Vocational colleges want to teach driverless driving on their own grounds, without a road car or a test track. They need a small driverless delivery vehicle that a class can study, program and measure, and then send across the campus with a real load. Nobody rides on it. Students work standing at a screen on the vehicle and plug in measuring leads from outside.

People walk around it. Anyone beside or behind it must be able to stop it, a teacher must be able to do so from a distance, and contact at the front must stop it too. Laden, it must not tip in any turn it can be told to make.

It works outdoors in rain and sun, and reaches the classrooms by goods lift. The maker is a small special-vehicle builder that can cut, form, machine, weld, cast, mould, laminate, coat and wire, in house or through local suppliers.

| Need | Target or limit |
|---|---|
| Volume | 60 a year |
| Payload | 225 kg; a 600 × 400 × 300 mm crate loads from either side |
| Lift | door 1,100 mm wide, 2,000 mm high; car 2,000 mm deep |
| Empty mass | 280 kg at most |
| Supply and drive | 48 V, 1.5 kW rated |
| Top speed | 8 to 15 km/h |
| Ramp, laden | start and hold on 15%, 20 m long |
| Emergency stop, laden, level, from top speed | within 2.5 m |
| Turning circle between walls | 6 m |
| Range, laden, level | 20 km |
| Measuring sockets | at least 6 |
| Weather | IP44, 0 to 40 °C |
| Cost | 18,000 EUR to build; 40,000 EUR for all tooling |

**Design reasoning**

**What the load and the ramp ask**

I allow 220 kg for the empty vehicle at first. The itemised estimate comes to about 252 kg: structure and skirts 77.5, axle, suspension and steering 52, wheels and brakes 32, battery 20, chassis electrics 9, body 44, computing 18. With 225 kg of load I therefore work with 477 kg, or 4,680 N.

A 15% ramp asks 694 N, plus 94 N of rolling resistance at a coefficient of 0.02. On a 470 mm tyre that is 788 × 0.235 = 185 N m.

**Steered wheels, one geared motor**

Skid steering would save the front linkage. Turning on the spot, each tyre scrubs with 0.7 × 1,170 = 819 N. Over a 900 mm wheelbase and a 710 mm track, 819 × 900 / 1,146 = 643 N of that must be driven. That is 151 N m at each of four wheels, 604 in all, and it would teach nothing about a car's steering. So the front wheels steer.

Hub motors would each have to give 93 N m ungeared, with two controllers and two parking brakes. One 1.5 kW motor at 3,000 rpm gives 4.8 N m. Through 29.1:1 at 95% that makes 132 N m rated, and 454 at 120 A. Top speed is 3,000 / 29.1 × π × 0.47 = 152 m/min, or 9 km/h, and the motor controller's own limit is locked at 3,000 rpm. I buy the motor, gears, differential and spring-applied brake as one transaxle. Its 16 N m brake holds 466 N m at the wheels; the ramp asks 163.

**A flat chassis with the body on top**

A self-supporting body would hide the chassis from the class. I weld a frame of 40 × 40 mm S235 tube, with 2 mm walls and 1.5 in the posts, and close it with a 3 mm aluminium deck. Once the roof plinth, six screws under the deck and the leads are undone, the body lifts off as one piece.

The frame's main rails lie 150 mm from the middle, but the load stands 310 mm out. Two aluminium bars, 40 × 15 mm, span up to 555 mm there between the cross tubes. Each load-frame foot brings 550 N, which gives about 55 MPa at its bolt holes. The bars are screwed to eight steel bosses welded through both walls of the cross tubes; a threaded insert would hang on one 2 mm wall.

**Where the load sits, and tipping**

The battery and the electrical box fill the middle bay, so the computer lies on a tray above the deck and the load floor above it, its top 765 mm up. With the load's centre 200 mm higher and the empty vehicle's estimated at 494 mm, the laden centre is (252 × 494 + 225 × 965) / 477 = 716 mm up. The inner wheels lift at 355 / 716, just under 0.50 g. Leaning to the dampers' stops moves that centre up to 50 mm sideways, which leaves 305 / 716, or 0.43 g.

A ratio of 24.2:1 would give 11 km/h, which at full lock, on a 1.71 m radius, asks 0.56 g. Lowering the load floor to the deck bars raises the limit only to about 0.55 g. I therefore keep the electronics there and gear the vehicle down to 29.1:1. Full speed at full lock then asks 2.53² / 1.71 / 9.81 = 0.38 g. The control board is also to limit speed by steering angle to 0.2 g: 6.6 km/h at full lock.

The floor is 15 mm plywood over a 570 mm span. 2,200 N bends it to 2,200 × 570 / 8 / 21,750 = 7 MPa.

**Steering and front corners**

Each front tyre carries about 1,170 N. The kingpin stands 77 mm inside the tyre's middle, so turning it at a standstill takes about 0.7 × 1,170 × √(0.12² / 8 + 0.077²) = 72 N m. At full lock the tie rods act on levers of 61 and 110 mm, so the rack needs about 1,800 N. The servo's 24 N m on a pinion of 8 mm radius gives about 2,500 N at 85% efficiency.

Double wishbones are cut from 8 mm S355 plate. Each knuckle is one bent 8 mm plate, because a casting would need patterns for only 60 of each hand a year. Its upper bend runs back to the steering arm's root, which leaves 30 mm of arm overhanging.

Each hub runs on two 6204 bearings, 40 mm apart between centres, with the tyre's middle between them. At 0.2 g the loaded one sees about 2.8 kN, under half its static rating of 6.55. At the 0.38 g possible until the speed limit is written, it sees about 5.8.

**Rear suspension**

The axle is bolted under two trailing arms of 30 × 40 × 2.5 mm tube. They pivot in rubber bushes, which let the axle roll on uneven ground. Laden, 1,000 N acts 100 mm behind each damper: 28 MPa in the arm. The load uses 12 of the damper's 21 mm of bump travel, which leaves about 15 mm at the wheel.

**Stopping**

Four 190 mm discs share one electro-hydraulic unit. Valves limit the pressure to 20 bar, so no command can brake hard enough to tip the vehicle forward. Each caliper clamps with 1,414 N; 2 × 0.4 × 1,414 × 82 / 235 = 395 N a tyre, or 0.34 g; the rear wheels would lift at about 0.65.

Stop buttons on both sides and the rear, a pressure-sensitive edge on the bumper and a radio remote all act on a two-channel safety relay. It cuts the drive and applies the discs at once. Steering stays live for 1.5 s, then the parking brake closes.

**Battery and wiring**

Four 40 Ah lead-acid blocks weigh about 54 kg and would bring the vehicle to 286 kg, over the limit. A 20 kg lithium iron phosphate pack stores 1.92 kWh. It slides out through the left door on acetal runners.

The electrical box is wired on the bench. Its leads end in 15 keyed sockets, so it comes out through the right door with 13 mm to spare a side. Leads to the axle and the rear flap hang in loops. The leads of the probes, hatch switches and measuring sockets gather in three junction boxes.

**A body from simple forming tools**

Injection tools for 1.5 m panels would alone exceed the tooling budget, and hand-laid glass costs hours on every body. I use 4 mm ABS: side shells only 71 mm deep, formed with 3 degrees of draft, and a centre skin hot-bent from one strip. They are bonded on dowelled cleats.

ABS grows about 720 × 0.00007 × 30 = 1.5 mm from the fixed point at mid-sill to the far mounts in a 30 K rise. Four rubber mounts allow that, and the lower edge rests on a hollow seal.

The hatches are hinged at the top. Each weighs down with about 10 N m when level; two 50 N gas struts on a 119 mm lever lift with 11.9 N m, or 11.1 at 0 °C. When shut, the struts are past centre and press the hatch closed.

**Console and sensors**

The shelf is 902 mm high for standing work, with a 17-inch screen leaning back 15 degrees. A plain keyboard and mouse would not stand rain, so one sealed keyboard with a touchpad lies on it. Eight sockets sit below it.

A 16-line lidar looks about 15 degrees down. Set straight on the roof plinth, its lowest beams would strike the roof. A mast lifts its window to about 1,680 mm, clear of the two antennas. It then sees the ground only from about 6 m out, so a radar and eight ultrasonic probes watch the near field.

**Assembly and service**

Weld, drill and coat the frame. Fit the steering, front corners, rear axle, dampers and brakes, then the box and battery, bumper, skirts and deck. The equipment tray and load frame follow. The shell is fitted out on the bench, lowered on and bolted from below. Roof sensors and wheels come last. Filter covers snap off without tools.

**Check against the brief**

- Volume: the processes suit 60 a year, but the hours per vehicle are still to be worked out; only the two side shells need large forming tools.
- Payload: static strength is met, with 55 MPa in the bars, where 6061-T6 yields at about 240; fatigue at their tapped holes is to be worked out. The crate enters end first through about 580 × 350 mm, measured between the struts and under the open hatch's latch. The load's centre must stay near the middle and within 200 mm of the floor, which needs a label.
- Lift: met within 1,100 × 2,000 × 2,000 mm. Length is 1,758 mm over bumper edge and rear stop button. Width is 912 mm over the side buttons and about 1,000 mm with the wheels at full lock. Height is about 1,750 mm with the mast up.
- Mass: about 252 kg of 280 by estimate, though 32 kg over my first allowance; to be weighed. The scanner and spring-applied calipers below must fit into the 28 kg left.
- Supply, drive and speed: met; 48 V, 1.5 kW, 9 km/h.
- Ramp: the start is met by calculation, with 185 of 454 N m, while both rear tyres grip. It takes the motor above its continuous rating, so only for short climbs; 20 m take about 8 s at full speed. The hold is missed where one rear tyre can slip; see the parking brake.
- Emergency stop: about 1.4 m calculated, including 0.3 s of pressure build-up; to be tested.
- Turning circle: met, 5.0 m of 6 over the bumper.
- Range: to be tested. 20 km take 2.2 h and about 0.75 kWh for rolling at 70% efficiency, plus 0.77 kWh for some 350 W of electronics, out of 1.92.
- Measuring sockets: met, eight.
- Weather: IP44 to be tested. The exposed bought parts would be the weak points, so the camera, lidar, radar, antennas, probes, keyboard, bumper edge, transaxle, steering servo and brake unit are each bought to IP65 or better. White paint shields the ABS from UV. The temperature range is also to be tested.
- Tipping: not yet met. The speed limit by steering angle is firmware still to be written. Without it full lock asks 0.38 g at most, but the inner wheels lift at 0.43 g, and sooner with soft tyres or an off-centre load. Across a 15% slope, turn and slope add up to 0.53 g. With it the turn asks 0.2 g, or 0.35 on that slope, so it must be written and tested before release.
- Stop from all sides: met from a distance. Beside and behind, the buttons stand about 500 mm up, below the 600 of ISO 13850, and must move up onto the body. It is missed at the front. The bumper edge is a last resort, since the vehicle rolls on about 1.4 m, far beyond the edge's 17 mm of rubber. An outdoor safety laser scanner must watch the path ahead and trip the safety relay from further off than the stopping distance. It would also see the lift's back wall, so a held key on the remote must bridge it there at a creep; its place and cost are to be worked out.
- Parking brake: missed. It acts through an open differential, so it holds only while both rear tyres grip. A spring-applied caliper on each rear disc, good for the ramp's 163 N m alone, must replace it, at some cost in mass and money. It has to clamp with 163 / (2 × 0.4 × 0.082), or about 2,500 N, against the present caliper's 1,414; its size, its release and its fit inside the wheel, beside the present caliper, are to be worked out.
- Cost: not costed; parts, hours and tools must be priced before release. Cut and bent plate, a bought transaxle and formed ABS serve it.

The model that follows has neither the scanner, the spring-applied calipers nor the higher stop buttons yet. All three hold up its release, and so does the unwritten speed limit.

design.py (build123d, millimetres) builds the pieces and their assembly, and ends with product, the parts list, where each made piece names the folder of its shop programs. Its other words: bodies: what moves as one, the first standing still; joins: how the copies of a body hold; joints: a tree, each at 0 in the pose drawn; stops: copies that meet at the end of a range; loops: pins that close a linkage; couples: gears, screws, belts and cables; rolls: how it runs on the floor; springs: their two ends; cables: drawn only; order: each copy with the way it comes from, and how far; show: about six seconds of the product at work; along: threaded on before the wire is fixed; carries: the load of its use; yearly: how many are made in a year; spec: the ratings, loads, sizes and flows of such a product; drives: what moves each axis; tools: tool points with their payload; unit: two parts of one bought reducer or screw. Part 1 of 6:

FILE: design.py
"""Driverless delivery-style teaching vehicle. The console is at +x, the nose at -x, the left side at -y."""
import functools
from contextlib import contextmanager
from math import atan2, cos, degrees, hypot, pi, radians, sin, sqrt, tan

from build123d import *


# Wheels
WHEELBASE, TRACK, TYRE_D, TYRE_W = 900, 710, 470, 120
AXLE_X, AXLE_Z = WHEELBASE / 2, TYRE_D / 2
STUD_CIRCLE, PILOT_D = 100, 58
WHEEL_FACE, HUB_FACE, HUB_BACK, WEB_FACE = 385, 380, 326, 314  # from the middle plane
FRONT_CLOCK = 82

# Black base
END, HALF, SKIN, CORNER_R = 750, 410, 1.5, 20
ARCH_R, HEM = 280, 280
LINER_R, LINER_W, LINER_T, LINER_ARC = 285, 158, 0.8, (15, 130)  # degrees up from the middle bay's side
LINER_Z = AXLE_Z + 12  # it clears the tyre at full lock and full bump
DOOR_HALF, DOOR_FOOT, DOOR_HINGE_Z, DOOR_HINGE_X, DOOR_LOCK_Z = 150, 240, 535, 62, 270
FLAP_HALF, FLAP_HINGE_Y, FLAP_LOCK, FLAP_T, HEADER_T, FRONT_T = 288, 155, (262, 352), 3, 2.5, 2
SIDE_STOP = (-195, 500)
FLAP_STOP, FLAP_SWITCH, FLAP_BUTTON, FLAP_CHARGER, FLAP_SOCKET = (0, 495), (-58, 490), (-100, 478), (-52, 372), (160, 440)
FLAP_LAMP, FLAP_PORT, FLAP_SCREW = (110, 410), (-52, 318), (-110, 315)
BUMPER_X, BUMPER_Z, BUMPER_D, BUMPER_HALF, BUMPER_R, BUMPER_TIP = -930, 295, 30, 385, 60, -810

# Frame of 40 x 40 x 2 tube
TUBE, TUBE_WALL, TUBE_R, POST_WALL = 40, 2, 3, 1.5
LOW, TOP, SIDE = 185, 570, 406.5
BAY_X, END_X, RAIL_Y, NOSE_Y, PLATE = 145, 700, 150, 55, 4
FLOOR, UNDER = LOW + TUBE, TOP - TUBE
POST_Y, SILL_SCREW_X, TRAY_T = SIDE - TUBE / 2, 80, 3
BUMPER_BOLT_X, BRACKET_T, CRUSH_TUBE = (-700, -650), 6, (16, 11)
DECK_T, MOUNT_Y, MOUNT_W, MOUNT_T = 3, 310, 40, 15
DECK = TOP + SKIN + DECK_T
MOUNT_TOP = DECK + MOUNT_T
MOUNT_HOLE, MOUNT_POCKET = 11, (20, 6.5)  # the M8 screws and their washers float 1.5 each way
BOSS_D, BOSS_FLANGE_D, BOSS_CHAMFER, BOSS_THREAD = 18, 30, 1.5, 20  # the flange is as thick as the skirts' ledges
FLAP_POST, FLAP_POST_L, FLAP_POST_AT = 25, 240, (291.5, 445)
CROSS_X = (-END_X, -BAY_X, BAY_X, END_X)
SKIRT_SCREW_X, SKIRT_SCREW_Y = (-600, -250, 250, 600), 392
PANEL_SCREW_X, PANEL_SCREW_Y = 733, (-220, -110, 110, 220)

# Front suspension and steering
KINGPIN_Y, BULKHEAD_GAP, ARM_T, KNUCKLE_T, KNUCKLE_R = 278, 154, 8, 8, 15
LOWER_PIVOT, UPPER_PIVOT = (125, 135), (140, 300)
BALL_STAND, BALL_BOLT_X = 22, 27  # ball centre to its stud's shoulder; flange bolts
BUSH_FLANGE, END_PLAY, PIVOT_D, BUSH_SEAT, SLEEVE, SLIP = 2, 0.6, 30, 20, (15.97, 12.2), 0.25  # SLIP: room for a tube in a hole that it is welded into
SHIM = (26, 12.2, 1.5)
WEB_T, WEB_R, WEB_LEAN, WEB_LEGS = 3, 6, 24, (75, 104)  # down to the lower pivot, and up to the upper one
SLEEVE_ROOM = 0.4  # a sleeve is so much shorter than the gap between its welded lugs; the bolt draws them up
STEER_ARM, ROD_END_STAND = (110, 16), 16  # behind and inside the kingpin, and under the arm
LUG_HALF, ARM_ROOT, ARM_ROOT_R, EAR_FOOT = 35, 80, 10, 68  # a knuckle's upper bend runs back to the steering arm's root, its lower one forward to the foot of the caliper's ear
RACK_X, RACK_END, RACK_TRAVEL, PINION_R, PINION_OFF = -325, 135, 49, 8, 19  # lock: 31 degrees inner, 25 outer, with 33 left between arm and rod
RACK_Z = UPPER_PIVOT[1] - BALL_STAND - KNUCKLE_T - ROD_END_STAND  # level with the tie rods, so that they don't bend it
TIE_SLEEVE, PAD_T, PAD_HOLES, BRAKE_X = 50, 4, (30, 22), -612
SHELF_TOP, STEER_BOLTS = 352, ((-42, 0), (42, 0), (0, -42))
COUPLING_Z, COUPLING_D, COUPLING_HUB, COUPLING_DISC = 288, 50, 20, 16
CALIPER_ANGLE, CALIPER_BOLTS = 15, (62, 24)  # below the horizontal; radial and across

# Dampers and rear swing arm
DAMPER_L, BUMP, DROOP, LUG_RISE, LUG_GAP, SPRING_SEATS = 190, 21, 9, 27, 21, (33, 152)
TOP_EYE_Z = UNDER - LUG_RISE
FRONT_EYE_Z = UPPER_PIVOT[1] + ARM_T / 2 + LUG_RISE
FRONT_EYE_Y = RAIL_Y + sqrt(DAMPER_L**2 - (TOP_EYE_Z - FRONT_EYE_Z) ** 2)
SWING_PIVOT, SWING_W, SWING_TIE_X, SADDLE_RISE, SADDLE_BOLT = (205, 290), 30, 265, 35, 33
REAR_EYE = (350, SWING_PIVOT[1] + TUBE / 2 + LUG_RISE)
REAR_TOP_X = REAR_EYE[0] - sqrt(DAMPER_L**2 - (TOP_EYE_Z - REAR_EYE[1]) ** 2)
SWING_BUSH, BUSH_SHELL, BUSH_COLLAR = (45, 34, 20), 1.5, (1, 1.8)  # across, long, core; its steel shell; its steel flange and the rubber on that
COUNTER_X, MOTOR_X = 80, 134  # behind the axle
FINAL_TEETH, FIRST_TEETH = (68, 12), (72, 14)  # helical, modules 2 and 1.25: 29.1:1

# Electrics
BATTERY_Y, BATTERY_SIZE, SKID_X = -145, (220, 380, 200), 70
RUNNER_W, RUNNER_T, RUNNER_ENDS, RUNNER_SCREW_Y = 30, 12, (-404, 64), (-290, 20)  # their tops lie 2 above the edge of the door's opening
BOX_Y, BOX_SIZE, BOX_SCREW, LID_SCREW = 230, (200, 270, 140), (86, 70), (80, 144)  # unplugged, it passes between the posts with 13 to spare a side
BOARD_AT, BOARD_SIZE, BOARD_HOLE = (34, 88), (120, 80), (55, 35)
BOX_UNITS = {  # where each stands, and where its ears lie
    "Converter": ((-58, -44), (0, 77)), "Main fuse": ((2, -72), (0, 48)), "Contactor": ((62, -62), (0, 36)),
    "Branch fuses": ((20, 14), (33, 0)), "Steering relay": ((76, 14), (0, 24)), "Safety relay": ((-62, 85), (0, 36)),
}
MINUS_BAR_AT, MINUS_BAR_EAR = (-25, 56), 46  # along the front wall, and above the floor
BOX_SOCKETS = {  # for each lead: the wall, how far along it, and the kind of socket
    "battery plus": (-1, -100, "Power"), "battery minus": (-1, -70, "Power"), "steering power": (-1, -40, "Supply"), "brake power": (-1, -10, "Supply"),
    "front bus": (-1, 20, "Signal"), "battery data": (-1, 50, "Signal"), "computer supply": (-1, 80, "Supply"), "stop loop": (-1, 110, "Signal"),
    "controller key and enable": (1, -113, "Signal"), "drive plus": (1, -40, "Power"), "parking brake": (1, -10, "Signal"), "rear bus": (1, 20, "Signal"),
    "flap loom": (1, 50, "Signal"), "rear stop": (1, 80, "Signal"), "receiver": (1, 110, "Signal"),
}
SOCKETS_Z, CLIP_DROP, RISER_X = 100, 8, 174
LOOM_Y = {"drive minus": -60, "charging": -88, "main switch": -110}  # where leads leave the battery bay
CONTROLLER_X, CONTROLLER_HOLE = 570, (60, 85)
FAN_X, INLET_X, VENT_Y, VENT_D, FAN_SIZE, FAN_HOLE = -590, 0, 64, 114, 120, 52.5  # air comes in from the battery bay, away from the tyres
GROMMET_AT, GROMMET_HOLE = {"computer supply": (-260, 215), "receiver": (310, 215), "rear bus": (355, 215)}, 26
DRAIN_AT, DRAIN_HOLE = (650, 250), 16
RADAR_Z, RADAR_HOLE = 400, (22, 30)
KIT_X, KIT_SIZE, KIT_SCREW_X = 30, (480, 660), 200
COMPUTER_AT, COMPUTER_FOOT = (0, -130), (90, 120)
KIT_UNITS = {"Navigation unit": (-130, 90), "Router": (-130, 210), "Probe controller": (110, 90), "Computer supply": (110, 210)}
UNIT_EAR, RECEIVER_AT = 68, (450, 120)
JUNCTION_Y, JUNCTION_Z, TRUNK_Y = {"front probes": 60, "rear probes": 20, "data ports": -110}, 660, 150
LOAD_Z, LOAD_SIZE, LOAD_T, LOAD_SCREW_X, LASHING_AT, LASHING_SLOT = 750, (580, 660), 15, 250, (180, 255), (50, 20)

# White body
ROOF, NOSE_R, TAIL_R, WALL = 1300, 545, 340, 4
CHEEK, RIM, RIM_R, RECESS, SILL = 335, 75, 32, 18, 612
PANEL_Y, GLAZING_T, WAIST = HALF - RECESS, 3, 732
SKIN_DROP, BACK_X, SHELF_Z, SCREEN_FOOT_X, SCREEN_LEAN = 5, 725, 902, 545, 15
ROOF_Z = ROOF - SKIN_DROP
HATCH_X, HATCH_HALF, HATCH_FOOT, HATCH_HINGE_Z, HATCH_HINGE_X, HATCH_T = 30, 334, 621, 1165, 233, 2
HATCH_BROW, PULL_Z, PULL_SIZE = 868, 720, (102, 26)
BOLT_TIP, BOLT_BITE, BOLT_LIFT, BOLT_FACE, BOLT_GUIDE_END, CATCH_RAMP = 637, 7, 9, 361, 652, (21, 12)  # the ramp's run and rise
HINGE_HOLE, HINGE_T = (17, 18), 5
SIDE_PROBE, END_PROBE = (480, 652), (197, 674)
PORT_Z, PORT_SIZE, PORT_PITCH, PORT_SCREW = 762, (300, 145), 48, (141, 63)
SCREEN_SIZE, SCREEN_UP, VESA = (400, 318), 163, 100
SCREEN_OPENING = (362, 300)  # the cut-out for a 17-inch monitor
SCREEN_COVE_R, BACK_COVE_R = 45, 20
KEYBOARD_AT = (655, 0)
STRUT_X, STRUT_FIXED, STRUT_MOVING, RIB_Z = 304, (352, 800), (375, 1045), 885
STRUT_L = hypot(STRUT_MOVING[0] - STRUT_FIXED[0], STRUT_MOVING[1] - STRUT_FIXED[1])
HOOP_X, HOOP_D, HOOP_R, HOOP_FOOT_T, HOOP_BOLT = 329, 25, 75, 5, 28
SPACER_L, BAR, BAR_Y, ROOF_BOLT_X, FOOT_X = 24, 25, 120, (-120, 330), 660
CLEAT, DOWEL_D, DOWELS = 12, 10, ((-720, 700), (703, 700))
MOUNT_H, SILL_FOOT_AT = 25, (-60, 364)
SHELL_GAP, BODY_SEAL_W, UPSTAND = 3, 11, (1.5, 12)  # the shell's edge above the deck, and the seal under it
SHELL_EDGE = DECK + SHELL_GAP
BAR_TOP = ROOF_Z - WALL - SPACER_L
HOOP_TOP = BAR_TOP - BAR

# Roof sensors
PLINTH_X, PLINTH_SIZE, PLINTH_T = 120, (570, 384), 3
PLINTH_Z = ROOF_Z + SPACER_L + PLINTH_T
MAST_X, SLIDE_X, SLIDE_HOLE, CARRIAGE_RISE, FOOT_HOLE = 195, 245, (118, 28), 30, 28
MAST_D, FOOT_H, TUBE_LIFT, MAST_L, CAP_T, KNOB_UP, MAST_TRAVEL = 50, 110, 30, 180, 6, 95, 25
FOOT_Z = PLINTH_Z + CARRIAGE_RISE
HEAD_Z = FOOT_Z + TUBE_LIFT + MAST_L + CAP_T
TILT_RISE, TILT_DROP, TILT_SLOT_R, TILT, FORK_W, HEAD_SCREW_X = 38, 26, 17, 15, 56, 12
LIDAR_PLATE_D, LIDAR_PLATE_T = 100, 3
LIDAR_Z = HEAD_Z + TILT_RISE + TILT_DROP + LIDAR_PLATE_T
ANTENNA_AT, ANTENNA_SLIDE_X, ANTENNA_HOLE, ANTENNA_RISE, POST_H = (-13, 280), -45, 62, 24, 84
CAMERA_X, CAMERA_RISE, CAMERA_W, ENTRY_X = -140, 34, 44, 20
CHEEK_PLAY = 0.2  # a side, in a bent fork; its screws draw it up

UP, DOWN, FORE, AFT = (0, 0, 1), (0, 0, -1), (-1, 0, 0), (1, 0, 0)
CUT, LEFT, RIGHT = Mode.SUBTRACT, -1, 1
SIDES = {LEFT: "left", RIGHT: "right"}
S235, S355, DC01, ALU, ALU_SHEET = "mild steel S235", "structural steel S355", "steel DC01", "aluminium 6061-T6", "aluminium 5052-H32"
BLACK, WHITE, ZINC, BRIGHT = "black paint", "white paint", "zinc steel", "stainless steel"

PIECES, MAKERS = {}, {}


def piece(name, **facts):
    """Enters the function below it in the parts list."""
    def enter(function):
        PIECES[name], MAKERS[name] = facts, functools.cache(function)
        return MAKERS[name]
    return enter


def made(name, material, finish, **more):
    return piece(name, folder=name.lower().replace(" ", "_"), material=material, finish=finish, **more)


def bought(name, sold_as, finish, grams, **more):
    return piece(name, bought=sold_as, finish=finish, grams=grams, **more)


def thread(male, d, pitch, start, end):
    return {"male": male, "d": d, "pitch": pitch, "from": list(start), "to": list(end)}


def at(x=0, y=0, z=0, up=UP, ahead=None):
    """A place whose z points along up and whose x along ahead."""
    return Plane((x, y, z), ahead or ((0, 1, 0) if abs(up[0]) > 0.999 else AFT), up).location


def outward(side, x, y, z):
    return at(x, side * y, z, (0, side, 0), (-side, 0, 0))


def inward(side, x, y, z):
    return at(x, side * y, z, (0, -side, 0), (side, 0, 0))


def corners(x, y, about=(0, 0)):
    return [(about[0] + i * x, about[1] + j * y) for i in (-1, 1) for j in (-1, 1)]


def pair(x, y=0):
    return [(-x, y), (x, y)]


def polar(r, angle):
    return r * cos(radians(angle)), r * sin(radians(angle))


# Features, each added to the part that is being built
def block(x0, x1, y0, y1, z0, z1, r=0, mode=Mode.ADD, on=Plane.XY):
    with BuildSketch(on.offset(z0)) as s, Locations(((x0 + x1) / 2, (y0 + y1) / 2)):
        RectangleRounded(abs(x1 - x0), abs(y1 - y0), r) if r else Rectangle(abs(x1 - x0), abs(y1 - y0))
    extrude(s.sketch, z1 - z0, dir=on.z_dir, mode=mode)


def slab(w, h, z0, z1, r=0, mode=Mode.ADD, on=Plane.XY):
    block(-w / 2, w / 2, -h / 2, h / 2, z0, z1, r, mode, on)


def boss(d, z0, z1, points=((0, 0),), mode=Mode.ADD, on=Plane.XY):
    with BuildSketch(on.offset(z0)) as s, Locations(*points):
        Circle(d / 2)
    extrude(s.sketch, z1 - z0, dir=on.z_dir, mode=mode)


def bore(d, z0, z1, points=((0, 0),), on=Plane.XY):
    boss(d, z0, z1, points, CUT, on)


def hexagon(flats, z0, z1, mode=Mode.ADD):
    with BuildSketch(Plane.XY.offset(z0)) as s:
        RegularPolygon(flats / 2, 6, major_radius=False)
    extrude(s.sketch, z1 - z0, dir=UP, mode=mode)


def outline(*points):
    """A face through (x, y) or (x, y, corner radius) points."""
    with BuildSketch() as s:
        Polygon(*[p[:2] for p in points], align=None)
        for p in points:
            if len(p) > 2:
                fillet(s.vertices().sort_by_distance((*p[:2], 0))[0], p[2])
    return s.sketch


def plate(face, z0, z1, mode=Mode.ADD, on=Plane.XY):
    extrude(on.offset(z0) * face, z1 - z0, dir=on.z_dir, mode=mode)


def spin(*points, mode=Mode.ADD):
    """Revolves an outline of (radius, z) points about z."""
    revolve(Plane.XZ * outline(*points), Axis.Z, mode=mode)


def fold(on, x, y, way, width, t, r=None, angle=90):
    """Bends the sheet that lies on a plane up at the edge (x, y), leaving it toward way. Gives the plane of the flange, whose y runs on from the bend."""
    r, out = r or t, on.x_dir * cos(radians(way)) + on.y_dir * sin(radians(way))
    edge = Plane(on.from_local_coords((x, y, 0)), out.cross(on.z_dir), on.z_dir)
    axis = Axis(edge.from_local_coords((0, 0, t + r if angle > 0 else -r)), edge.x_dir * (1 if angle > 0 else -1))
    with BuildSketch(Plane(edge.from_local_coords((0, 0, t / 2)), edge.x_dir, -out)) as s:
        Rectangle(width, t)
    revolve(s.sketch, axis, abs(angle))
    return Plane(axis.position + (edge.origin - axis.position).rotate(Axis((0, 0, 0), axis.direction), abs(angle)), edge.x_dir, edge.z_dir.rotate(Axis((0, 0, 0), axis.direction), abs(angle)))


def flange(on, x, y, way, width, reach, t, r=None, angle=90):
    plane = fold(on, x, y, way, width, t, r, angle)
    block(-width / 2, width / 2, 0, reach, 0, t, on=plane)
    return plane


ALONG_Y = Plane((0, 0, 0), (1, 0, 0), (0, 1, 0))  # sketch x is x, sketch y is -z


# Welded frame
def box_tube(length, w=TUBE, h=TUBE, wall=TUBE_WALL, vent=True):
    """Square tube along x, with a vent hole underneath if both ends get welded shut."""
    slab(w, h, -length / 2, length / 2, TUBE_R, on=Plane.YZ)
    slab(w - 2 * wall, h - 2 * wall, -length / 2, length / 2, TUBE_R - wall, CUT, Plane.YZ)
    if vent:
        bore(4, -h / 2, 0)


def plain_tube(length, vent=True, wall=TUBE_WALL):
    with BuildPart() as p:
        box_tube(length, wall=wall, vent=vent)
    return p.part


@made("Cross tube", S235, BLACK)
def make_cross_tube():
    with BuildPart() as p:
        box_tube(2 * SIDE, vent=False)
        bore(BOSS_D + SLIP, -TUBE / 2, TUBE / 2, pair(MOUNT_Y))
    return p.part


BOSS_OUTSIDE = [(BOSS_D / 2 - BOSS_CHAMFER, -TUBE), (BOSS_D / 2, BOSS_CHAMFER - TUBE), (BOSS_D / 2, 0), (BOSS_FLANGE_D / 2, 0)]


@made("Deck boss", S235, BLACK, threads=[thread(False, 8, 1.25, (0, 0, SKIN), (0, 0, SKIN - BOSS_THREAD))])
def make_deck_boss():
    """Body and load stand on these. Each is welded to both walls of a cross tube, round its flange and in the chamfer at its foot, and dressed
    flush. All eight are drilled and tapped after welding, from one jig"""
    with BuildPart() as p:
        spin((0, -TUBE), *BOSS_OUTSIDE, (BOSS_FLANGE_D / 2, SKIN), (0, SKIN))
        bore(8, SKIN - BOSS_THREAD, SKIN)
        bore(6.8, SKIN - BOSS_THREAD - 4, SKIN)
    return p.part


@made("Floor tube", S235, BLACK)
def make_floor_tube():
    return plain_tube(2 * SIDE, vent=False)


@made("Long rail", S235, BLACK)
def make_long_rail():
    return plain_tube(END_X - BAY_X - TUBE)


@made("Short rail", S235, BLACK)
def make_short_rail():
    return plain_tube(2 * BAY_X - TUBE)


@made("Post", S235, BLACK)
def make_post():
    return plain_tube(UNDER - FLOOR, wall=POST_WALL)


@made("Sill", S235, BLACK)
def make_sill():
    with BuildPart() as p:
        box_tube(2 * BAY_X - TUBE)
        bore(9, -TUBE / 2, 0, pair(SILL_SCREW_X))
    return p.part


NOSE_RAIL_X = -(END_X + BAY_X + TUBE) / 2


@made("Nose rail", S235, BLACK)
def make_nose_rail():
    with BuildPart() as p:
        box_tube(END_X - BAY_X, vent=False)
        bore(CRUSH_TUBE[0] + SLIP, -TUBE / 2, TUBE / 2, [(x - NOSE_RAIL_X, 0) for x in BUMPER_BOLT_X], Plane.XZ)
    return p.part


@made("Crush tube", S235, BLACK)
def make_crush_tube():
    with BuildPart() as p:
        boss(CRUSH_TUBE[0], -TUBE / 2, TUBE / 2)
        bore(CRUSH_TUBE[1], -TUBE / 2, TUBE / 2)
    return p.part


@made("Bulkhead", S355, BLACK)
def make_bulkhead():
    (low_y, low_z), (high_y, high_z) = LOWER_PIVOT, UPPER_PIVOT
    half = [(low_y + 22, low_z - 22, 20), (low_y + 22, low_z + 30, 10), (115, low_z + 62, 10), (115, high_z - 32, 10), (high_y + 22, high_z - 22, 12), (high_y + 22, UNDER)]
    with BuildPart() as p:
        plate(outline(*half, *[(-q[0], *q[1:]) for q in reversed(half)]), 0, PLATE)
        for y in (-NOSE_Y, NOSE_Y):
            block(y - TUBE / 2 - 0.3, y + TUBE / 2 + 0.3, LOW - 0.6, FLOOR, 0, PLATE, TUBE_R, CUT)
        block(-115, 115, SHELF_TOP + 20, UNDER - 35, 0, PLATE, 25, CUT)
        block(-40, 40, FLOOR + 25, SHELF_TOP - 25, 0, PLATE, 20, CUT)
        bore(12.2, 0, PLATE, pair(*LOWER_PIVOT) + pair(*UPPER_PIVOT))
    return p.part


@made("Pivot web", S355, BLACK)
def make_pivot_web():
    """Welded along a nose rail and to both bulkheads, just behind the pivots, it takes the braking force into the rail in shear."""
    flat = TUBE / 2 - TUBE_R
    with BuildPart() as p:
        slab(BULKHEAD_GAP, 2 * flat, 0, WEB_T)
        _, upper = [flange(Plane.XY, 0, k * flat, 90 * k, BULKHEAD_GAP, leg, WEB_T, WEB_R, WEB_LEAN) for k, leg in zip((-1, 1), WEB_LEGS)]
        block(-45, 45, 25, WEB_LEGS[1] - 25, 0, WEB_T, 20, CUT, upper)
    return p.part


@made("Unit pad", S235, BLACK)
def make_unit_pad():
    with BuildPart() as p:
        slab(2 * PAD_HOLES[0] + 16, 2 * NOSE_Y + 10, 0, PAD_T, 5)
        bore(9, 0, PAD_T, corners(*PAD_HOLES))
    return p.part


@made("Steering shelf", S235, BLACK)
def make_steering_shelf():
    reach = RACK_X + PINION_OFF + AXLE_X - BULKHEAD_GAP / 2 - PLATE
    with BuildPart() as p:
        block(-reach, 56, -56, 56, 0, PLATE)
        for side in SIDES:
            flange(Plane.XY, (56 - reach) / 2, side * 56, side * 90, 56 + reach, 20, PLATE)
        bore(COUPLING_D + 4, 0, PLATE)
        bore(8.7, 0, PLATE, [(x, -y) for x, y in STEER_BOLTS])
    return p.part


@made("Damper lug", S355, BLACK)
def make_damper_lug():
    with BuildPart() as p:
        plate(outline((-19, -LUG_RISE), (19, -LUG_RISE), (16, 16, 15), (-16, 16, 15)), 0, PLATE)
        bore(8.4, 0, PLATE)
    return p.part


@made("Swing lug", S355, BLACK)
def make_swing_lug():
    back = BAY_X - SWING_PIVOT[0] - 12
    with BuildPart() as p:
        plate(outline((back, -40, 4), (26, -24, 22), (26, 24, 22), (back, 40, 4)), 0, PLATE)
        bore(12.2, 0, PLATE)
    return p.part


BATTERY_SCREW_Y = BATTERY_Y - BATTERY_SIZE[1] / 2 - 13
RUNNER_HOLES = [q for y in (BATTERY_SCREW_Y, *RUNNER_SCREW_Y) for q in pair(SKID_X, y)]


@made("Bay floor", S235, BLACK)
def make_bay_floor():
    with BuildPart() as p:
        slab(2 * BAY_X - 10, 2 * (POST_Y - 25), 0, TRAY_T, 3)
        for y in (-RAIL_Y, RAIL_Y):
            block(BAY_X - 26, BAY_X + 10, y - 26, y + 26, 0, TRAY_T, 8, CUT)
        for y in (BATTERY_Y - 90, BATTERY_Y + 90):
            block(-50, 50, y - 70, y + 70, 0, TRAY_T, 20, CUT)
        block(-70, 70, BOX_Y - 115, BOX_Y + 105, 0, TRAY_T, 20, CUT)
        block(-50, 50, BATTERY_Y + 178, BATTERY_Y + 205, 0, TRAY_T, 10, CUT)
        bore(8.7, 0, TRAY_T, RUNNER_HOLES)
        bore(6, 0, TRAY_T, corners(*BOX_SCREW, (0, BOX_Y)))
    return p.part


@made("Battery clip", S235, BLACK)
def make_battery_clip():
    with BuildPart() as p:
        block(-90, 90, 0, 16, 0, 2)
        riser = flange(Plane.XY, 0, 0, 270, 180, RUNNER_T + 6.6, 2)
        flange(riser, 0, RUNNER_T + 6.6, 90, 180, 12, 2, angle=-90)
    return p.part


@made("Battery runner", "acetal (POM)", "black plastic")
def make_battery_runner():
    with BuildPart() as p:
        block(-RUNNER_W / 2, RUNNER_W / 2, *RUNNER_ENDS, 0, RUNNER_T)
        bore(6.6, 0, RUNNER_T, [(0, BATTERY_SCREW_Y)])
        with Locations(*[(0, y, RUNNER_T) for y in RUNNER_SCREW_Y]):
            CounterSinkHole(3.3, 7.2, counter_sink_angle=90)
    return p.part


@made("Radar plate", S235, BLACK)
def make_radar_plate():
    with BuildPart() as p:
        slab(2 * NOSE_Y + 10, 100, 0, TRAY_T, 5)
        bore(5.5, 0, TRAY_T, corners(*RADAR_HOLE))
        bore(20, 0, TRAY_T)
    return p.part


# Front suspension and steering
SLEEVE_L = BULKHEAD_GAP - 2 * SHIM[2]
ARM_TUBE_L = SLEEVE_L - 2 * BUSH_FLANGE - END_PLAY


@made("Arm tube", S235, BLACK)
def make_arm_tube():
    """Both ends are milled to length after welding. With the bolt tight and the bushes' flanges at their limits, 0.1 to 0.8 of end play is left."""
    with BuildPart() as p:
        boss(PIVOT_D, -ARM_TUBE_L / 2, ARM_TUBE_L / 2)
        bore(BUSH_SEAT, -ARM_TUBE_L / 2, ARM_TUBE_L / 2)
    return p.part


@made("Front pivot sleeve", "steel C45", "blackened steel")
def make_front_pivot_sleeve():
    """The pivot bolt, tightened to 40 N m, clamps it between two shims, picked to fill the welded gap. The bushes run on its ground outside and against the shims."""
    with BuildPart() as p:
        boss(SLEEVE[0], -SLEEVE_L / 2, SLEEVE_L / 2)
        chamfer(p.edges().filter_by(GeomType.CIRCLE), 0.3)
        bore(SLEEVE[1], -SLEEVE_L / 2, SLEEVE_L / 2)
    return p.part


def ball_joint_holes(reach):
    bore(34.5, -ARM_T / 2, ARM_T / 2, [(0, reach)])
    bore(9, -ARM_T / 2, ARM_T / 2, pair(BALL_BOLT_X, reach))


@made("Lower wishbone", S355, BLACK)
def make_lower_wishbone():
    reach, root = KINGPIN_Y - LOWER_PIVOT[0], PIVOT_D / 2
    with BuildPart() as p:
        plate(outline((-68, root), (68, root), (68, root + 15, 20), (39, reach + 26, 20), (-39, reach + 26, 20), (-68, root + 15, 20)), -ARM_T / 2, ARM_T / 2)
        plate(outline((-44, root + 20, 8), (44, root + 20, 8), (20, reach - 38, 12), (-20, reach - 38, 12)), -ARM_T / 2, ARM_T / 2, CUT)
        ball_joint_holes(reach)
    return p.part


@made("Upper wishbone", S355, BLACK)
def make_upper_wishbone():
    reach, root = KINGPIN_Y - UPPER_PIVOT[0], PIVOT_D / 2
    half = [(68, root), (68, root + 10, 6), (42, root + 34, 25), (41, reach + 26, 20)]
    with BuildPart() as p:
        plate(outline(*half, *[(-q[0], *q[1:]) for q in reversed(half)]), -ARM_T / 2, ARM_T / 2)
        ball_joint_holes(reach)
    return p.part


def caliper_holes():
    """Forward of the axle, their middle a little below it."""
    r, across = CALIPER_BOLTS
    return [(r * cos(radians(CALIPER_ANGLE)) + k * across * sin(radians(CALIPER_ANGLE)), k * across * cos(radians(CALIPER_ANGLE)) - r * sin(radians(CALIPER_ANGLE))) for k in (-1, 1)]


def knuckle(side):
    """The web lies on z = 0 about the spindle; the lugs stand toward the middle of the vehicle."""
    bend = KNUCKLE_T + KNUCKLE_R
    top, bottom = UPPER_PIVOT[1] - BALL_STAND - bend - AXLE_Z, LOWER_PIVOT[1] + BALL_STAND + bend - AXLE_Z
    pin, (back, inside) = WEB_FACE - bend - KINGPIN_Y, STEER_ARM
    handed = lambda *points: outline(*[(side * q[0], *q[1:]) for q in points][::side])

    def lug(edge, way, x0, x1):
        """Bends the web's edge from x0 to x1, and gives the lug's plane with its origin in line with the kingpin."""
        middle = side * (x0 + x1) / 2
        plane = fold(Plane.XY, middle, edge, way, x1 - x0, KNUCKLE_T, KNUCKLE_R)
        return plane.shift_origin(plane.origin - Vector(middle, 0, 0))

    with BuildPart() as p:
        plate(handed((LUG_HALF, bottom), (LUG_HALF, bottom + 15, 20), (ARM_ROOT, top - 15, 20), (ARM_ROOT, top), (-LUG_HALF, top), (-LUG_HALF, top - 5, 4), (-80, top + 1, 10), (-EAR_FOOT, bottom + 5, 20), (-EAR_FOOT, bottom)), 0, KNUCKLE_T)
        upper = lug(top, 90, -LUG_HALF, ARM_ROOT)
        plate(handed((-LUG_HALF, 0), (ARM_ROOT, 0), (ARM_ROOT, ARM_ROOT_R, ARM_ROOT_R), (back + 18, pin + inside - 13, 13), (back + 12, pin + inside + 18, 13), (-LUG_HALF, pin + 22, 15)), 0, KNUCKLE_T, on=upper)
        bore(12.2, 0, KNUCKLE_T, [(0, pin), (side * back, pin + inside)], upper)
        lower = lug(bottom, 270, -EAR_FOOT, LUG_HALF)
        plate(handed((-LUG_HALF, 0), (EAR_FOOT, 0), (EAR_FOOT, 10, 15), (LUG_HALF, pin + 22, 15), (-LUG_HALF, pin + 22, 15)), 0, KNUCKLE_T, on=lower)
        bore(12.2, 0, KNUCKLE_T, [(0, pin)], lower)
        bore(20, 0, KNUCKLE_T)
        bore(9, 0, KNUCKLE_T, [(-side * x, z) for x, z in caliper_holes()])
    return p.part


@made("Left knuckle", S355, BLACK)
def make_left_knuckle():
    return knuckle(LEFT)


@made("Right knuckle", S355, BLACK)
def make_right_knuckle():
    return knuckle(RIGHT)


BEARING_W, BEARING_GAP, HUB_LIP = 14, 26, 4  # two 6204
JOURNAL, BEARING_SEAT = 19.98, 46.98  # 20 g6 and 47 N7, ground: the outer rings turn
SPINDLE_SHOULDER = HUB_BACK + HUB_LIP - WEB_FACE
SPINDLE_SEAT = SPINDLE_SHOULDER + 2 * BEARING_W + BEARING_GAP
SPINDLE_OUT = [(7, SPINDLE_SEAT + 26), (8, SPINDLE_SEAT + 25), (8, SPINDLE_SEAT - 1), (9.5, SPINDLE_SEAT - 1), (JOURNAL / 2, SPINDLE_SEAT - 1.5), (JOURNAL / 2, SPINDLE_SHOULDER), (13.5, SPINDLE_SHOULDER), (13.5, 8), (17, 8)]
SPINDLE_IN = [(7, -34), (8, -33), (8, -7), (9.5, -7), (JOURNAL / 2, -6.5), (JOURNAL / 2, 0), (17, 0)]


@made("Spindle", "alloy steel 42CrMo4", "blackened steel")
def make_spindle():
    with BuildPart() as p:
        spin((0, SPINDLE_IN[0][1]), *SPINDLE_IN, *reversed(SPINDLE_OUT), (0, SPINDLE_OUT[0][1]))
    return p.part


HUB_L, HUB_FLANGE, FLANGE_D, BARREL_D = 84, (42, HUB_FACE - HUB_BACK), 124, 62
STUD_SEAT, STUD_OUT = 13, 31  # reamed for the studs' knurl; how far they stand out
CLIP_Z = HUB_LIP + 2 * BEARING_W + BEARING_GAP
STUDS = [polar(STUD_CIRCLE / 2, 80 + 90 * k) for k in range(4)]
HUB_NOSE = [(PILOT_D / 2 - 1, HUB_L), (PILOT_D / 2, HUB_L - 1), (PILOT_D / 2, HUB_FLANGE[1]), (FLANGE_D / 2, HUB_FLANGE[1])]
HUB_BARREL = [(BARREL_D / 2 - 1, 0), (BARREL_D / 2, 1), (BARREL_D / 2, HUB_FLANGE[0]), (FLANGE_D / 2, HUB_FLANGE[0])]
HUB_BORE = [(24.5, HUB_L), (BEARING_SEAT / 2, HUB_L - 1), (BEARING_SEAT / 2, HUB_LIP), (20.5, HUB_LIP), (20.5, 0)]


@made("Front hub", "steel C45", ZINC)
def make_front_hub():
    with BuildPart() as p:
        spin(*HUB_BARREL, *reversed(HUB_NOSE), *HUB_BORE)
        bore(49.5, CLIP_Z, CLIP_Z + 2)  # groove for DIN 472 - 47
        bore(STUD_SEAT, *HUB_FLANGE, STUDS)
    return p.part


def ring(outer, inner, length):
    with BuildPart() as p:
        boss(outer, 0, length)
        bore(inner, 0, length)
    return p.part


INNER_SPACER, OUTER_SPACER = (27, 20.5), (46.8, 41.5)


@made("Inner spacer", "steel C45", "blackened steel")
def make_inner_spacer():
    return ring(*INNER_SPACER, BEARING_GAP)


@made("Outer spacer", "steel C45", "blackened steel")
def make_outer_spacer():
    return ring(*OUTER_SPACER, BEARING_GAP)


@made("Tie rod", "steel C45", ZINC)
def make_tie_rod():
    """Toe is set by turning the inner joint's stud in it; a thin nut locks each end."""
    with BuildPart() as p:
        hexagon(19, -TIE_SLEEVE / 2, TIE_SLEEVE / 2)
        bore(12, -TIE_SLEEVE / 2, TIE_SLEEVE / 2)
    return p.part


# Rear swing arm
SWING_FROM, SWING_TO, SWING_SLEEVE_D = SWING_PIVOT[0] + 18, AXLE_X + 50, 51
SWING_MID = (SWING_FROM + SWING_TO) / 2


@made("Swing sleeve", S235, BLACK)
def make_swing_sleeve():
    """Bored to 45 H7 after welding."""
    across, long, _ = SWING_BUSH
    with BuildPart() as p:
        boss(SWING_SLEEVE_D, -long / 2, long / 2)
        bore(across, -long / 2, long / 2)
    return p.part


@made("Trailing arm", S355, BLACK)
def make_trailing_arm():
    with BuildPart() as p:
        box_tube(SWING_TO - SWING_FROM, SWING_W, TUBE, 2.5, vent=False)
        bore(SWING_SLEEVE_D + SLIP, -SWING_W / 2, SWING_W / 2, [(SWING_PIVOT[0] - SWING_MID, 0)], Plane.XZ)
        bore(CRUSH_TUBE[0] + SLIP, -TUBE / 2, TUBE / 2, [(AXLE_X + x - SWING_MID, 0) for x, _ in pair(SADDLE_BOLT)])
    return p.part


@made("Swing tie", S235, BLACK)
def make_swing_tie():
    with BuildPart() as p:
        box_tube(2 * RAIL_Y - SWING_W, SWING_W, SWING_W)
    return p.part


# Skirts, doors and deck
def hinge_holes(spots, rows=(-1, 1)):
    return [(x + i * HINGE_HOLE[0], z + j * HINGE_HOLE[1]) for x, z in spots for i in (-1, 1) for j in rows]


def skirt(side):
    """Sketched on its outer face; the flanges and the corners stand inward."""
    flat, top, bottom, bend = END - CORNER_R, TOP + SKIN, LOW - SKIN, 2 * SKIN
    waist = AXLE_X - ARCH_R
    with BuildPart() as p:
        with BuildSketch():
            Polygon((-flat, HEM), (-AXLE_X, HEM), (-AXLE_X, bottom + bend), (AXLE_X, bottom + bend), (AXLE_X, HEM), (flat, HEM), (flat, top), (-flat, top), align=None)
            with Locations(*pair(AXLE_X, AXLE_Z)):
                Circle(ARCH_R, mode=CUT)
            with Locations(*pair(AXLE_X, bottom)):
                Rectangle(2 * (AXLE_X - waist), 2 * (AXLE_Z - bottom), mode=CUT)
        extrude(amount=SKIN)
        block(-flat + 4, flat - 4, top - bend, top, 0, SKIN, mode=CUT)
        block(-DOOR_HALF - 2, DOOR_HALF + 2, DOOR_FOOT - 2, DOOR_HINGE_Z + 2, 0, SKIN, 3, CUT)
        bore(5.5, 0, SKIN, hinge_holes(pair(DOOR_HINGE_X, DOOR_HINGE_Z), (1,)))
        bore(22.5, 0, SKIN, [(side * SIDE_STOP[0], SIDE_STOP[1])])
        ledge = flange(Plane.XY, 0, top - bend, 90, 2 * (flat - 6), 27, SKIN)
        bore(8.7, 0, SKIN, [(x, HALF - bend - SKIRT_SCREW_Y) for x in SKIRT_SCREW_X], ledge)
        foot = flange(Plane.XY, 0, bottom + bend, 270, 2 * waist - 20, 33, SKIN)
        bore(6.6, 0, SKIN, pair(SILL_SCREW_X, HALF - bend - POST_Y), foot)
        for x, way in ((flat, 0), (-flat, 180)):
            flange(Plane.XY, x, (HEM + top) / 2, way, top - HEM, HALF - CORNER_R - FLAP_HALF - 2, SKIN, CORNER_R - SKIN)
    return p.part


@made("Left skirt", DC01, BLACK)
def make_left_skirt():
    return skirt(LEFT)


@made("Right skirt", DC01, BLACK)
def make_right_skirt():
    return skirt(RIGHT)


@made("Arch liner", DC01, BLACK)
def make_arch_liner():  # it keeps the tyre's spray off the middle bay, the stop button and the deck
    with BuildPart() as p:
        block(-30, 0, -LINER_W / 2, LINER_W / 2, 0, LINER_T)
        flange(Plane.XY, 0, 0, 0, LINER_W, 15, LINER_T, LINER_R, LINER_ARC[1] - LINER_ARC[0])
    return p.part


@made("Battery door", DC01, BLACK)
def make_battery_door():
    with BuildPart() as p:
        block(-DOOR_HALF, DOOR_HALF, DOOR_FOOT, DOOR_HINGE_Z - 2, 0, SKIN, 2)
        bore(5.5, 0, SKIN, hinge_holes(pair(DOOR_HINGE_X, DOOR_HINGE_Z), (-1,)))
        bore(19.3, 0, SKIN, [(0, DOOR_LOCK_Z)])
    return p.part


def end_panel(foot, t=SKIN):
    """The top flange hangs under the deck."""
    bend = 2 * t
    block(-FLAP_HALF, FLAP_HALF, foot, TOP + SKIN - bend, 0, t)
    ledge = flange(Plane.XY, 0, TOP + SKIN - bend, 90, 2 * FLAP_HALF, 27 - bend, t)
    bore(6.6, 0, t, [(y, END - bend - PANEL_SCREW_X) for y in PANEL_SCREW_Y], ledge)


@made("Front panel", ALU_SHEET, BLACK)
def make_front_panel():
    with BuildPart() as p:
        end_panel(HEM + 2 * FRONT_T, FRONT_T)
        flange(Plane.XY, 0, HEM + 2 * FRONT_T, 270, 2 * FLAP_HALF, 7, FRONT_T)
        block(-71, 71, RADAR_Z - 48, RADAR_Z + 48, 0, FRONT_T, 8, CUT)
    return p.part


@made("Rear header", DC01, BLACK)
def make_rear_header():
    with BuildPart() as p:
        end_panel(DOOR_HINGE_Z + 2, HEADER_T)
        bore(5.5, 0, HEADER_T, hinge_holes(pair(FLAP_HINGE_Y, DOOR_HINGE_Z), (1,)))
    return p.part


SOCKET_HOLE, CHARGER_HOLE = (18, 15), (25, 31)
FLAP_SOCKETS = pair(*FLAP_SOCKET)


@made("Service flap", ALU_SHEET, BLACK)
def make_service_flap():
    """Sketched on its inner face, as seen from behind the vehicle."""
    with BuildPart() as p:
        block(-FLAP_HALF, FLAP_HALF, HEM + 2 * FLAP_T, DOOR_HINGE_Z - 2, 0, FLAP_T)
        flange(Plane.XY, 0, HEM + 2 * FLAP_T, 270, 2 * FLAP_HALF, 12, FLAP_T, angle=-90)
        bore(5.5, 0, FLAP_T, hinge_holes(pair(FLAP_HINGE_Y, DOOR_HINGE_Z), (-1,)))
        bore(19.3, 0, FLAP_T, pair(*FLAP_LOCK))
        bore(22.5, 0, FLAP_T, [FLAP_STOP, FLAP_SWITCH])
        bore(12.3, 0, FLAP_T, [FLAP_BUTTON, FLAP_LAMP, FLAP_PORT])
        bore(5.5, 0, FLAP_T, [FLAP_SCREW])
        bore(25, 0, FLAP_T, FLAP_SOCKETS)
        bore(37, 0, FLAP_T, [FLAP_CHARGER])
        bore(4.5, 0, FLAP_T, [q for about in FLAP_SOCKETS for q in corners(*SOCKET_HOLE, about)] + corners(*CHARGER_HOLE, FLAP_CHARGER))
    return p.part


@made("Flap post", S235, BLACK)
def make_flap_post():  # the flap rests on it, and its latch grips behind it
    with BuildPart() as p:
        box_tube(FLAP_POST_L, FLAP_POST, FLAP_POST, vent=False)
    return p.part


MOUNT_SCREWS = [(x, side * MOUNT_Y) for x in CROSS_X for side in SIDES]
SKIRT_SCREWS = [(x, side * SKIRT_SCREW_Y) for x in SKIRT_SCREW_X for side in SIDES]
END_SCREWS = {k: [(k * PANEL_SCREW_X, y) for y in PANEL_SCREW_Y] for k in (-1, 1)}
FANS, INLETS = [[(x, side * VENT_Y) for side in SIDES] for x in (FAN_X, INLET_X)]
SILL_FEET = [(SILL_FOOT_AT[0], side * SILL_FOOT_AT[1]) for side in SIDES]
RECEIVER_EARS = [(RECEIVER_AT[0], RECEIVER_AT[1] + k * UNIT_EAR) for k in (-1, 1)]


@made("Deck", ALU_SHEET, BLACK)
def make_deck():
    """A filter closes each vent from below, a grommet each cable hole, and a one-way drain each corner."""
    with BuildPart() as p:
        slab(2 * END, 2 * HALF, 0, DECK_T, CORNER_R)
        bore(VENT_D, 0, DECK_T, FANS + INLETS)
        bore(4.5, 0, DECK_T, [q for about in FANS + INLETS for q in corners(FAN_HOLE, FAN_HOLE, about)])
        bore(MOUNT_HOLE, 0, DECK_T, MOUNT_SCREWS)
        bore(8.7, 0, DECK_T, END_SCREWS[-1] + END_SCREWS[1])
        bore(6.6, 0, DECK_T, corners(*CONTROLLER_HOLE, (CONTROLLER_X, 0)) + SKIRT_SCREWS + SILL_FEET)
        bore(11, 0, DECK_T, corners(FOOT_X, MOUNT_Y))
        bore(5.4, 0, DECK_T, RECEIVER_EARS)
        bore(GROMMET_HOLE, 0, DECK_T, GROMMET_AT.values())
        bore(DRAIN_HOLE, 0, DECK_T, corners(*DRAIN_AT))
    return p.part


HOOPS = [HATCH_X - HOOP_X, HATCH_X + HOOP_X]


@made("Mounting rail", ALU, "aluminium")
def make_mounting_rail():
    with BuildPart() as p:
        slab(2 * END_X + 30, MOUNT_W, 0, MOUNT_T)
        with Locations(*[(x, 0, MOUNT_T) for x in CROSS_X]):
            CounterBoreHole(MOUNT_HOLE / 2, MOUNT_POCKET[0] / 2, MOUNT_POCKET[1])
        bore(8, 0, MOUNT_T, [(x + k * HOOP_BOLT, 0) for x in HOOPS for k in (-1, 1)])
        bore(MOUNT_HOLE, 0, MOUNT_T, pair(FOOT_X))
        bore(6, 0, MOUNT_T, [(KIT_X + k * KIT_SCREW_X, 0) for k in (-1, 1)])
    return p.part


def bent_tube(d, wall, r, *points):
    with BuildPart() as p:
        with BuildLine() as path:
            FilletPolyline(*points, radius=r)
        with BuildSketch(Plane(points[0], z_dir=Vector(points[1]) - Vector(points[0]))):
            Circle(d / 2)
            Circle(d / 2 - wall, mode=CUT)
        sweep(path=path.wire())
    return p.part


BUMPER_PATH = [(BUMPER_TIP - BUMPER_X, -BUMPER_HALF, 0), (0, -BUMPER_HALF, 0), (0, BUMPER_HALF, 0), (BUMPER_TIP - BUMPER_X, BUMPER_HALF, 0)]


@made("Bumper bar", S235, BLACK)
def make_bumper_bar():
    return bent_tube(BUMPER_D, 2, BUMPER_R, *BUMPER_PATH)


@made("Bumper bracket", S235, BLACK)
def make_bumper_bracket():
    """About the bar's axis."""
    low, high, back = LOW - BUMPER_Z, FLOOR - BUMPER_Z + 10, BUMPER_BOLT_X[1] + 20 - BUMPER_X
    with BuildPart() as p:
        plate(outline((0, 22), (0, -22), (150, low, 30), (back, low, 5), (back, high, 5), (170, high, 30), (25, 22, 15)), 0, BRACKET_T)
        bore(BUMPER_D + 0.2, 0, BRACKET_T)
        bore(11, 0, BRACKET_T, [(x - BUMPER_X, low + TUBE / 2) for x in BUMPER_BOLT_X])
    return p.part


# Electrical box and equipment tray
BOX_STUDS = [(x + k * ear[0], y + k * ear[1]) for (x, y), ear in BOX_UNITS.values() for k in (-1, 1)]


@made("Electrical box", ALU_SHEET, "grey paint")
def make_electrical_box():
    """Floor and socket walls; flush studs close every small hole."""
    (w, _, h), d, bend = BOX_SIZE, BOX_SIZE[1] - 2 * SKIN, 2 * SKIN
    with BuildPart() as p:
        slab(w - 2 * bend, d, 0, SKIN)
        walls = {k: flange(Plane.XY, k * (w / 2 - bend), 0, 90 - 90 * k, d, h - bend, SKIN) for k in (1, -1)}
        for k, end in walls.items():
            bore(16.3, 0, SKIN, [(-k * y, SOCKETS_Z - bend) for wall, y, _ in BOX_SOCKETS.values() if wall == k], end)
        bore(5, 0, SKIN, [(MINUS_BAR_AT[0] + y, MINUS_BAR_AT[1] - bend) for y, _ in pair(MINUS_BAR_EAR)], walls[-1])
        bore(5, 0, SKIN, BOX_STUDS + corners(*BOX_SCREW))
        bore(4.2, 0, SKIN, corners(*BOARD_HOLE, BOARD_AT))
    return p.part


@made("Box end", ALU_SHEET, "grey paint")
def make_box_end():
    half, top = BOX_SIZE[0] / 2, BOX_SIZE[2]
    with BuildPart() as p:
        plate(outline((-half, 0, 2 * SKIN), (half, 0, 2 * SKIN), (half, top), (-half, top)), 0, SKIN)
    return p.part


RIM_T, GASKET_T, LID_LIFT, LID_T = 3, 3, 2, 4
LID_SIZE, BOX_MOUTH = (BOX_SIZE[0] + 10, 2 * LID_SCREW[1] + 20), (BOX_SIZE[0] - 16, BOX_SIZE[1] - 16)


@made("Box rim", ALU_SHEET, "grey paint")
def make_box_rim():
    with BuildPart() as p:
        slab(*LID_SIZE, 0, RIM_T, 8)
        slab(*BOX_MOUTH, 0, RIM_T, 4, CUT)
        bore(9, 0, RIM_T, corners(*LID_SCREW))
    return p.part


@made("Lid gasket", "foam", "black rubber")
def make_lid_gasket():
    with BuildPart() as p:
        slab(LID_SIZE[0], BOX_SIZE[1] + 2, 0, GASKET_T, 4)
        slab(*BOX_MOUTH, 0, GASKET_T, 4, CUT)
    return p.part

@made("Box lid", ALU_SHEET, "grey paint")
def make_box_lid():
    with BuildPart() as p:
        slab(*LID_SIZE, 0, LID_T, 8)
        bore(6.6, 0, LID_T, corners(*LID_SCREW))
    return p.part


BOARD_T = 1.6
BOARD_PLUGS = {"supply": (-44, -31), "safety relay": (-30, -31), "coils": (0, -31), "parking brake": (28, -31), "front bus": (-46, 32), "rear bus": (-28, 32), "flap": (3, 32), "battery data": (28, 32)}


@made("Control board", "FR4", "green")
def make_control_board():
    with BuildPart() as p:
        slab(*BOARD_SIZE, 0, BOARD_T)
        bore(3.2, 0, BOARD_T, corners(*BOARD_HOLE))
    return p.part


KIT_EARS = [(x + k * UNIT_EAR, y) for x, y in KIT_UNITS.values() for k in (-1, 1)]


@made("Equipment tray", ALU_SHEET, "aluminium")
def make_equipment_tray():
    w, d = KIT_SIZE
    with BuildPart() as p:
        slab(w - 8, d, 0, 2)
        for k in (-1, 1):
            flange(Plane.XY, k * (w / 2 - 4), 0, 90 - 90 * k, d, 21, 2)
        bore(6.6, 0, 2, corners(KIT_SCREW_X, MOUNT_Y))
        bore(5.5, 0, 2, corners(*COMPUTER_FOOT, COMPUTER_AT))
        bore(5.4, 0, 2, KIT_EARS)
        block(-60, 60, COMPUTER_AT[1] - 70, COMPUTER_AT[1] + 110, 0, 2, 15, CUT)  # fresh air rises under the computer
    return p.part


# Upper frame
HOOP_RISE = HOOP_TOP - HOOP_D / 2 - MOUNT_TOP - HOOP_FOOT_T
HOOP_PATH = [(0, -MOUNT_Y, 0), (0, -MOUNT_Y, HOOP_RISE), (0, MOUNT_Y, HOOP_RISE), (0, MOUNT_Y, 0)]


@made("Hoop", S235, "grey paint")
def make_hoop():
    return bent_tube(HOOP_D, 1.5, HOOP_R, *HOOP_PATH)


@made("Hoop foot", S235, "grey paint")
def make_hoop_foot():
    with BuildPart() as p:
        slab(2 * HOOP_BOLT + 24, MOUNT_W, 0, HOOP_FOOT_T, 5)
        bore(9, 0, HOOP_FOOT_T, pair(HOOP_BOLT))
        bore(8, 0, HOOP_FOOT_T)
    return p.part


@made("Roof bar", S235, "grey paint")
def make_roof_bar():
    with BuildPart() as p:
        box_tube(2 * HOOP_X + 30, BAR, BAR, vent=False)
        bore(11, 0, BAR / 2, [(x - HATCH_X, 0) for x in ROOF_BOLT_X])
    return p.part


SPACER_D, SPACER_H, SPACER_SPIGOT, SPACER_THREAD = 16, 2 * SPACER_L + WALL, [(4.9, -8), (5.4, -7.5), (5.4, 0)], 20


@made("Roof spacer", S235, "grey paint")
def make_roof_spacer():
    """Welded into a roof bar. It passes through the roof in a grommet, so the plinth is bolted to steel only."""
    with BuildPart() as p:
        spin((0, SPACER_SPIGOT[0][1]), *SPACER_SPIGOT, (SPACER_D / 2, 0), (SPACER_D / 2, SPACER_H - 1), (SPACER_D / 2 - 1, SPACER_H), (0, SPACER_H))
        bore(8, SPACER_H - SPACER_THREAD, SPACER_H)
        bore(6.8, SPACER_H - SPACER_THREAD - 4, SPACER_H)
    return p.part


FLOOR_BAR_Y = MOUNT_Y - (HOOP_D + BAR) / 2
LOAD_SCREWS = corners(LOAD_SCREW_X, FLOOR_BAR_Y)


@made("Floor bar", S235, "grey paint")
def make_floor_bar():
    with BuildPart() as p:
        box_tube(2 * HOOP_X + 30, BAR, BAR, vent=False)
        bore(9, 0, BAR / 2, pair(LOAD_SCREW_X))
    return p.part


@made("Load floor", "plywood", "dark grey paint")
def make_load_floor():
    """It covers the electronics, and comes out through a hatch. Straps go through its slots and round the floor bars."""
    with BuildPart() as p:
        slab(*LOAD_SIZE, 0, LOAD_T, 15)
        with BuildSketch(), Locations(*corners(*LASHING_AT)):
            SlotOverall(*LASHING_SLOT)
        extrude(amount=LOAD_T, mode=CUT)
        with Locations(*[(x, y, LOAD_T) for x, y in LOAD_SCREWS]):
            CounterSinkHole(3.3, 6.75, counter_sink_angle=90)
    return p.part


def side_outline(inset, foot, foot_r=None):
    low = (foot_r,) if foot_r else ()
    return outline((inset - END, foot, *low), (END - inset, foot, *low), (END - inset, ROOF - inset, TAIL_R - inset), (inset - END, ROOF - inset, NOSE_R - inset))


SIDE_DEPTH = HALF - CHEEK - WALL


def side_body(inset, skirt=0):
    """The rounded rim round its sunken panel, as seen from the left; inset gives the face that lies on the tool."""
    upright = lambda face: abs(face.normal_at().Z) < 0.1
    floor, grow = SIDE_DEPTH - RECESS - inset, inset * tan(radians(20))
    with BuildPart() as recess:
        plate(side_outline(RIM - grow, SILL - grow, 10 + grow), floor, floor + RECESS + 2)
        draft(recess.faces().filter_by(upright), Plane.XY.offset(floor), -50)
        fillet(recess.faces().sort_by(Axis.Z)[0].edges(), 2.5 + inset)
    with BuildPart() as p:
        plate(side_outline(inset, DECK - 100, 60 - inset), -skirt, SIDE_DEPTH - inset)
        draft(p.faces().filter_by(upright), Plane.XY, 3)
        fillet(p.faces().sort_by(Axis.Z)[-1].edges(), RIM_R - inset)
        add(recess, mode=CUT)
        fillet(p.faces().sort_by(Axis.Z)[-1].inner_wires()[0].edges(), 24 - inset)
    return p.part


HATCH_HINGES = [(HATCH_X + x, HATCH_HINGE_Z) for x, _ in pair(HATCH_HINGE_X)]
HATCH_OPENING = (HATCH_X - HATCH_HALF - 3, HATCH_X + HATCH_HALF + 3, HATCH_FOOT - 3, HATCH_HINGE_Z + 2)
OPENING_R, PROBE_D, BOND_LINE = 6, 20, 0.1


@made("Left side shell", "ABS", WHITE)
def make_left_side_shell():
    with BuildPart() as p:
        add(side_body(0))
        add(side_body(WALL), mode=CUT)
        split(bisect_by=Plane.XZ.offset(-SHELL_EDGE), keep=Keep.BOTTOM)
        split(bisect_by=Plane.XY.offset(BOND_LINE))
        block(*HATCH_OPENING, 0, SIDE_DEPTH, OPENING_R, CUT)
        bore(5.5, 0, SIDE_DEPTH, hinge_holes(HATCH_HINGES, (1,)))
        bore(PROBE_D, 0, SIDE_DEPTH, pair(*SIDE_PROBE))
    return p.part


@made("Right side shell", "ABS", WHITE)
def make_right_side_shell():
    return mirror(make_left_side_shell(), Plane.YZ)


@made("Cheek", "ABS", WHITE)
def make_cheek():
    with BuildPart() as p:
        plate(side_outline(0, SHELL_EDGE), 0, WALL)
        for k in (-1, 1):  # it bridges the seal's upstand
            block(k * (END - SKIN_DROP - WALL), k * (END - BODY_SEAL_W - 5), DECK - 5, DECK + UPSTAND[1] + 3, 0, WALL, 2, CUT)
        plate(outline((120 - END, DECK), (400, DECK), (400, ROOF - 100, 60), (120 - END, ROOF - 100, NOSE_R - 110)), 0, WALL, CUT)
        bore(16, 0, WALL, [SIDE_PROBE])  # for the probe's lead
        bore(DOWEL_D + 0.2, 0, WALL, DOWELS)
    return p.part


ROOF_END_X = SCREEN_FOOT_X - (ROOF_Z - SHELF_Z) * tan(radians(SCREEN_LEAN))
SCREEN = at(SCREEN_FOOT_X, 0, SHELF_Z, (cos(radians(SCREEN_LEAN)), 0, sin(radians(SCREEN_LEAN))), (0, 1, 0)) * Pos(0, SCREEN_UP)
ROOF_BOLTS = [(x, side * BAR_Y) for x in ROOF_BOLT_X for side in SIDES]
PORT_SCREWS = [(y * PORT_SCREW[0], PORT_Z + z * PORT_SCREW[1]) for y in (-1, -1 / 3, 1 / 3, 1) for z in (-1, 1)]
ANTENNA_SCREWS = [(ANTENNA_SLIDE_X + k * ANTENNA_HOLE, side * ANTENNA_AT[1]) for side in SIDES for k in (-1, 1)]
ANTENNA_LEAD = (60, 245)
SHELF_LEAD, ROOF_HOLE, COLLAR_H = (568, -190), 40, SPACER_L - 2
LEAD_HOLE, SPACER_HOLE, PORT_WINDOW, SHELF_R = 20, 28, (250, 100), 4  # a USB or TNC plug passes the lead holes
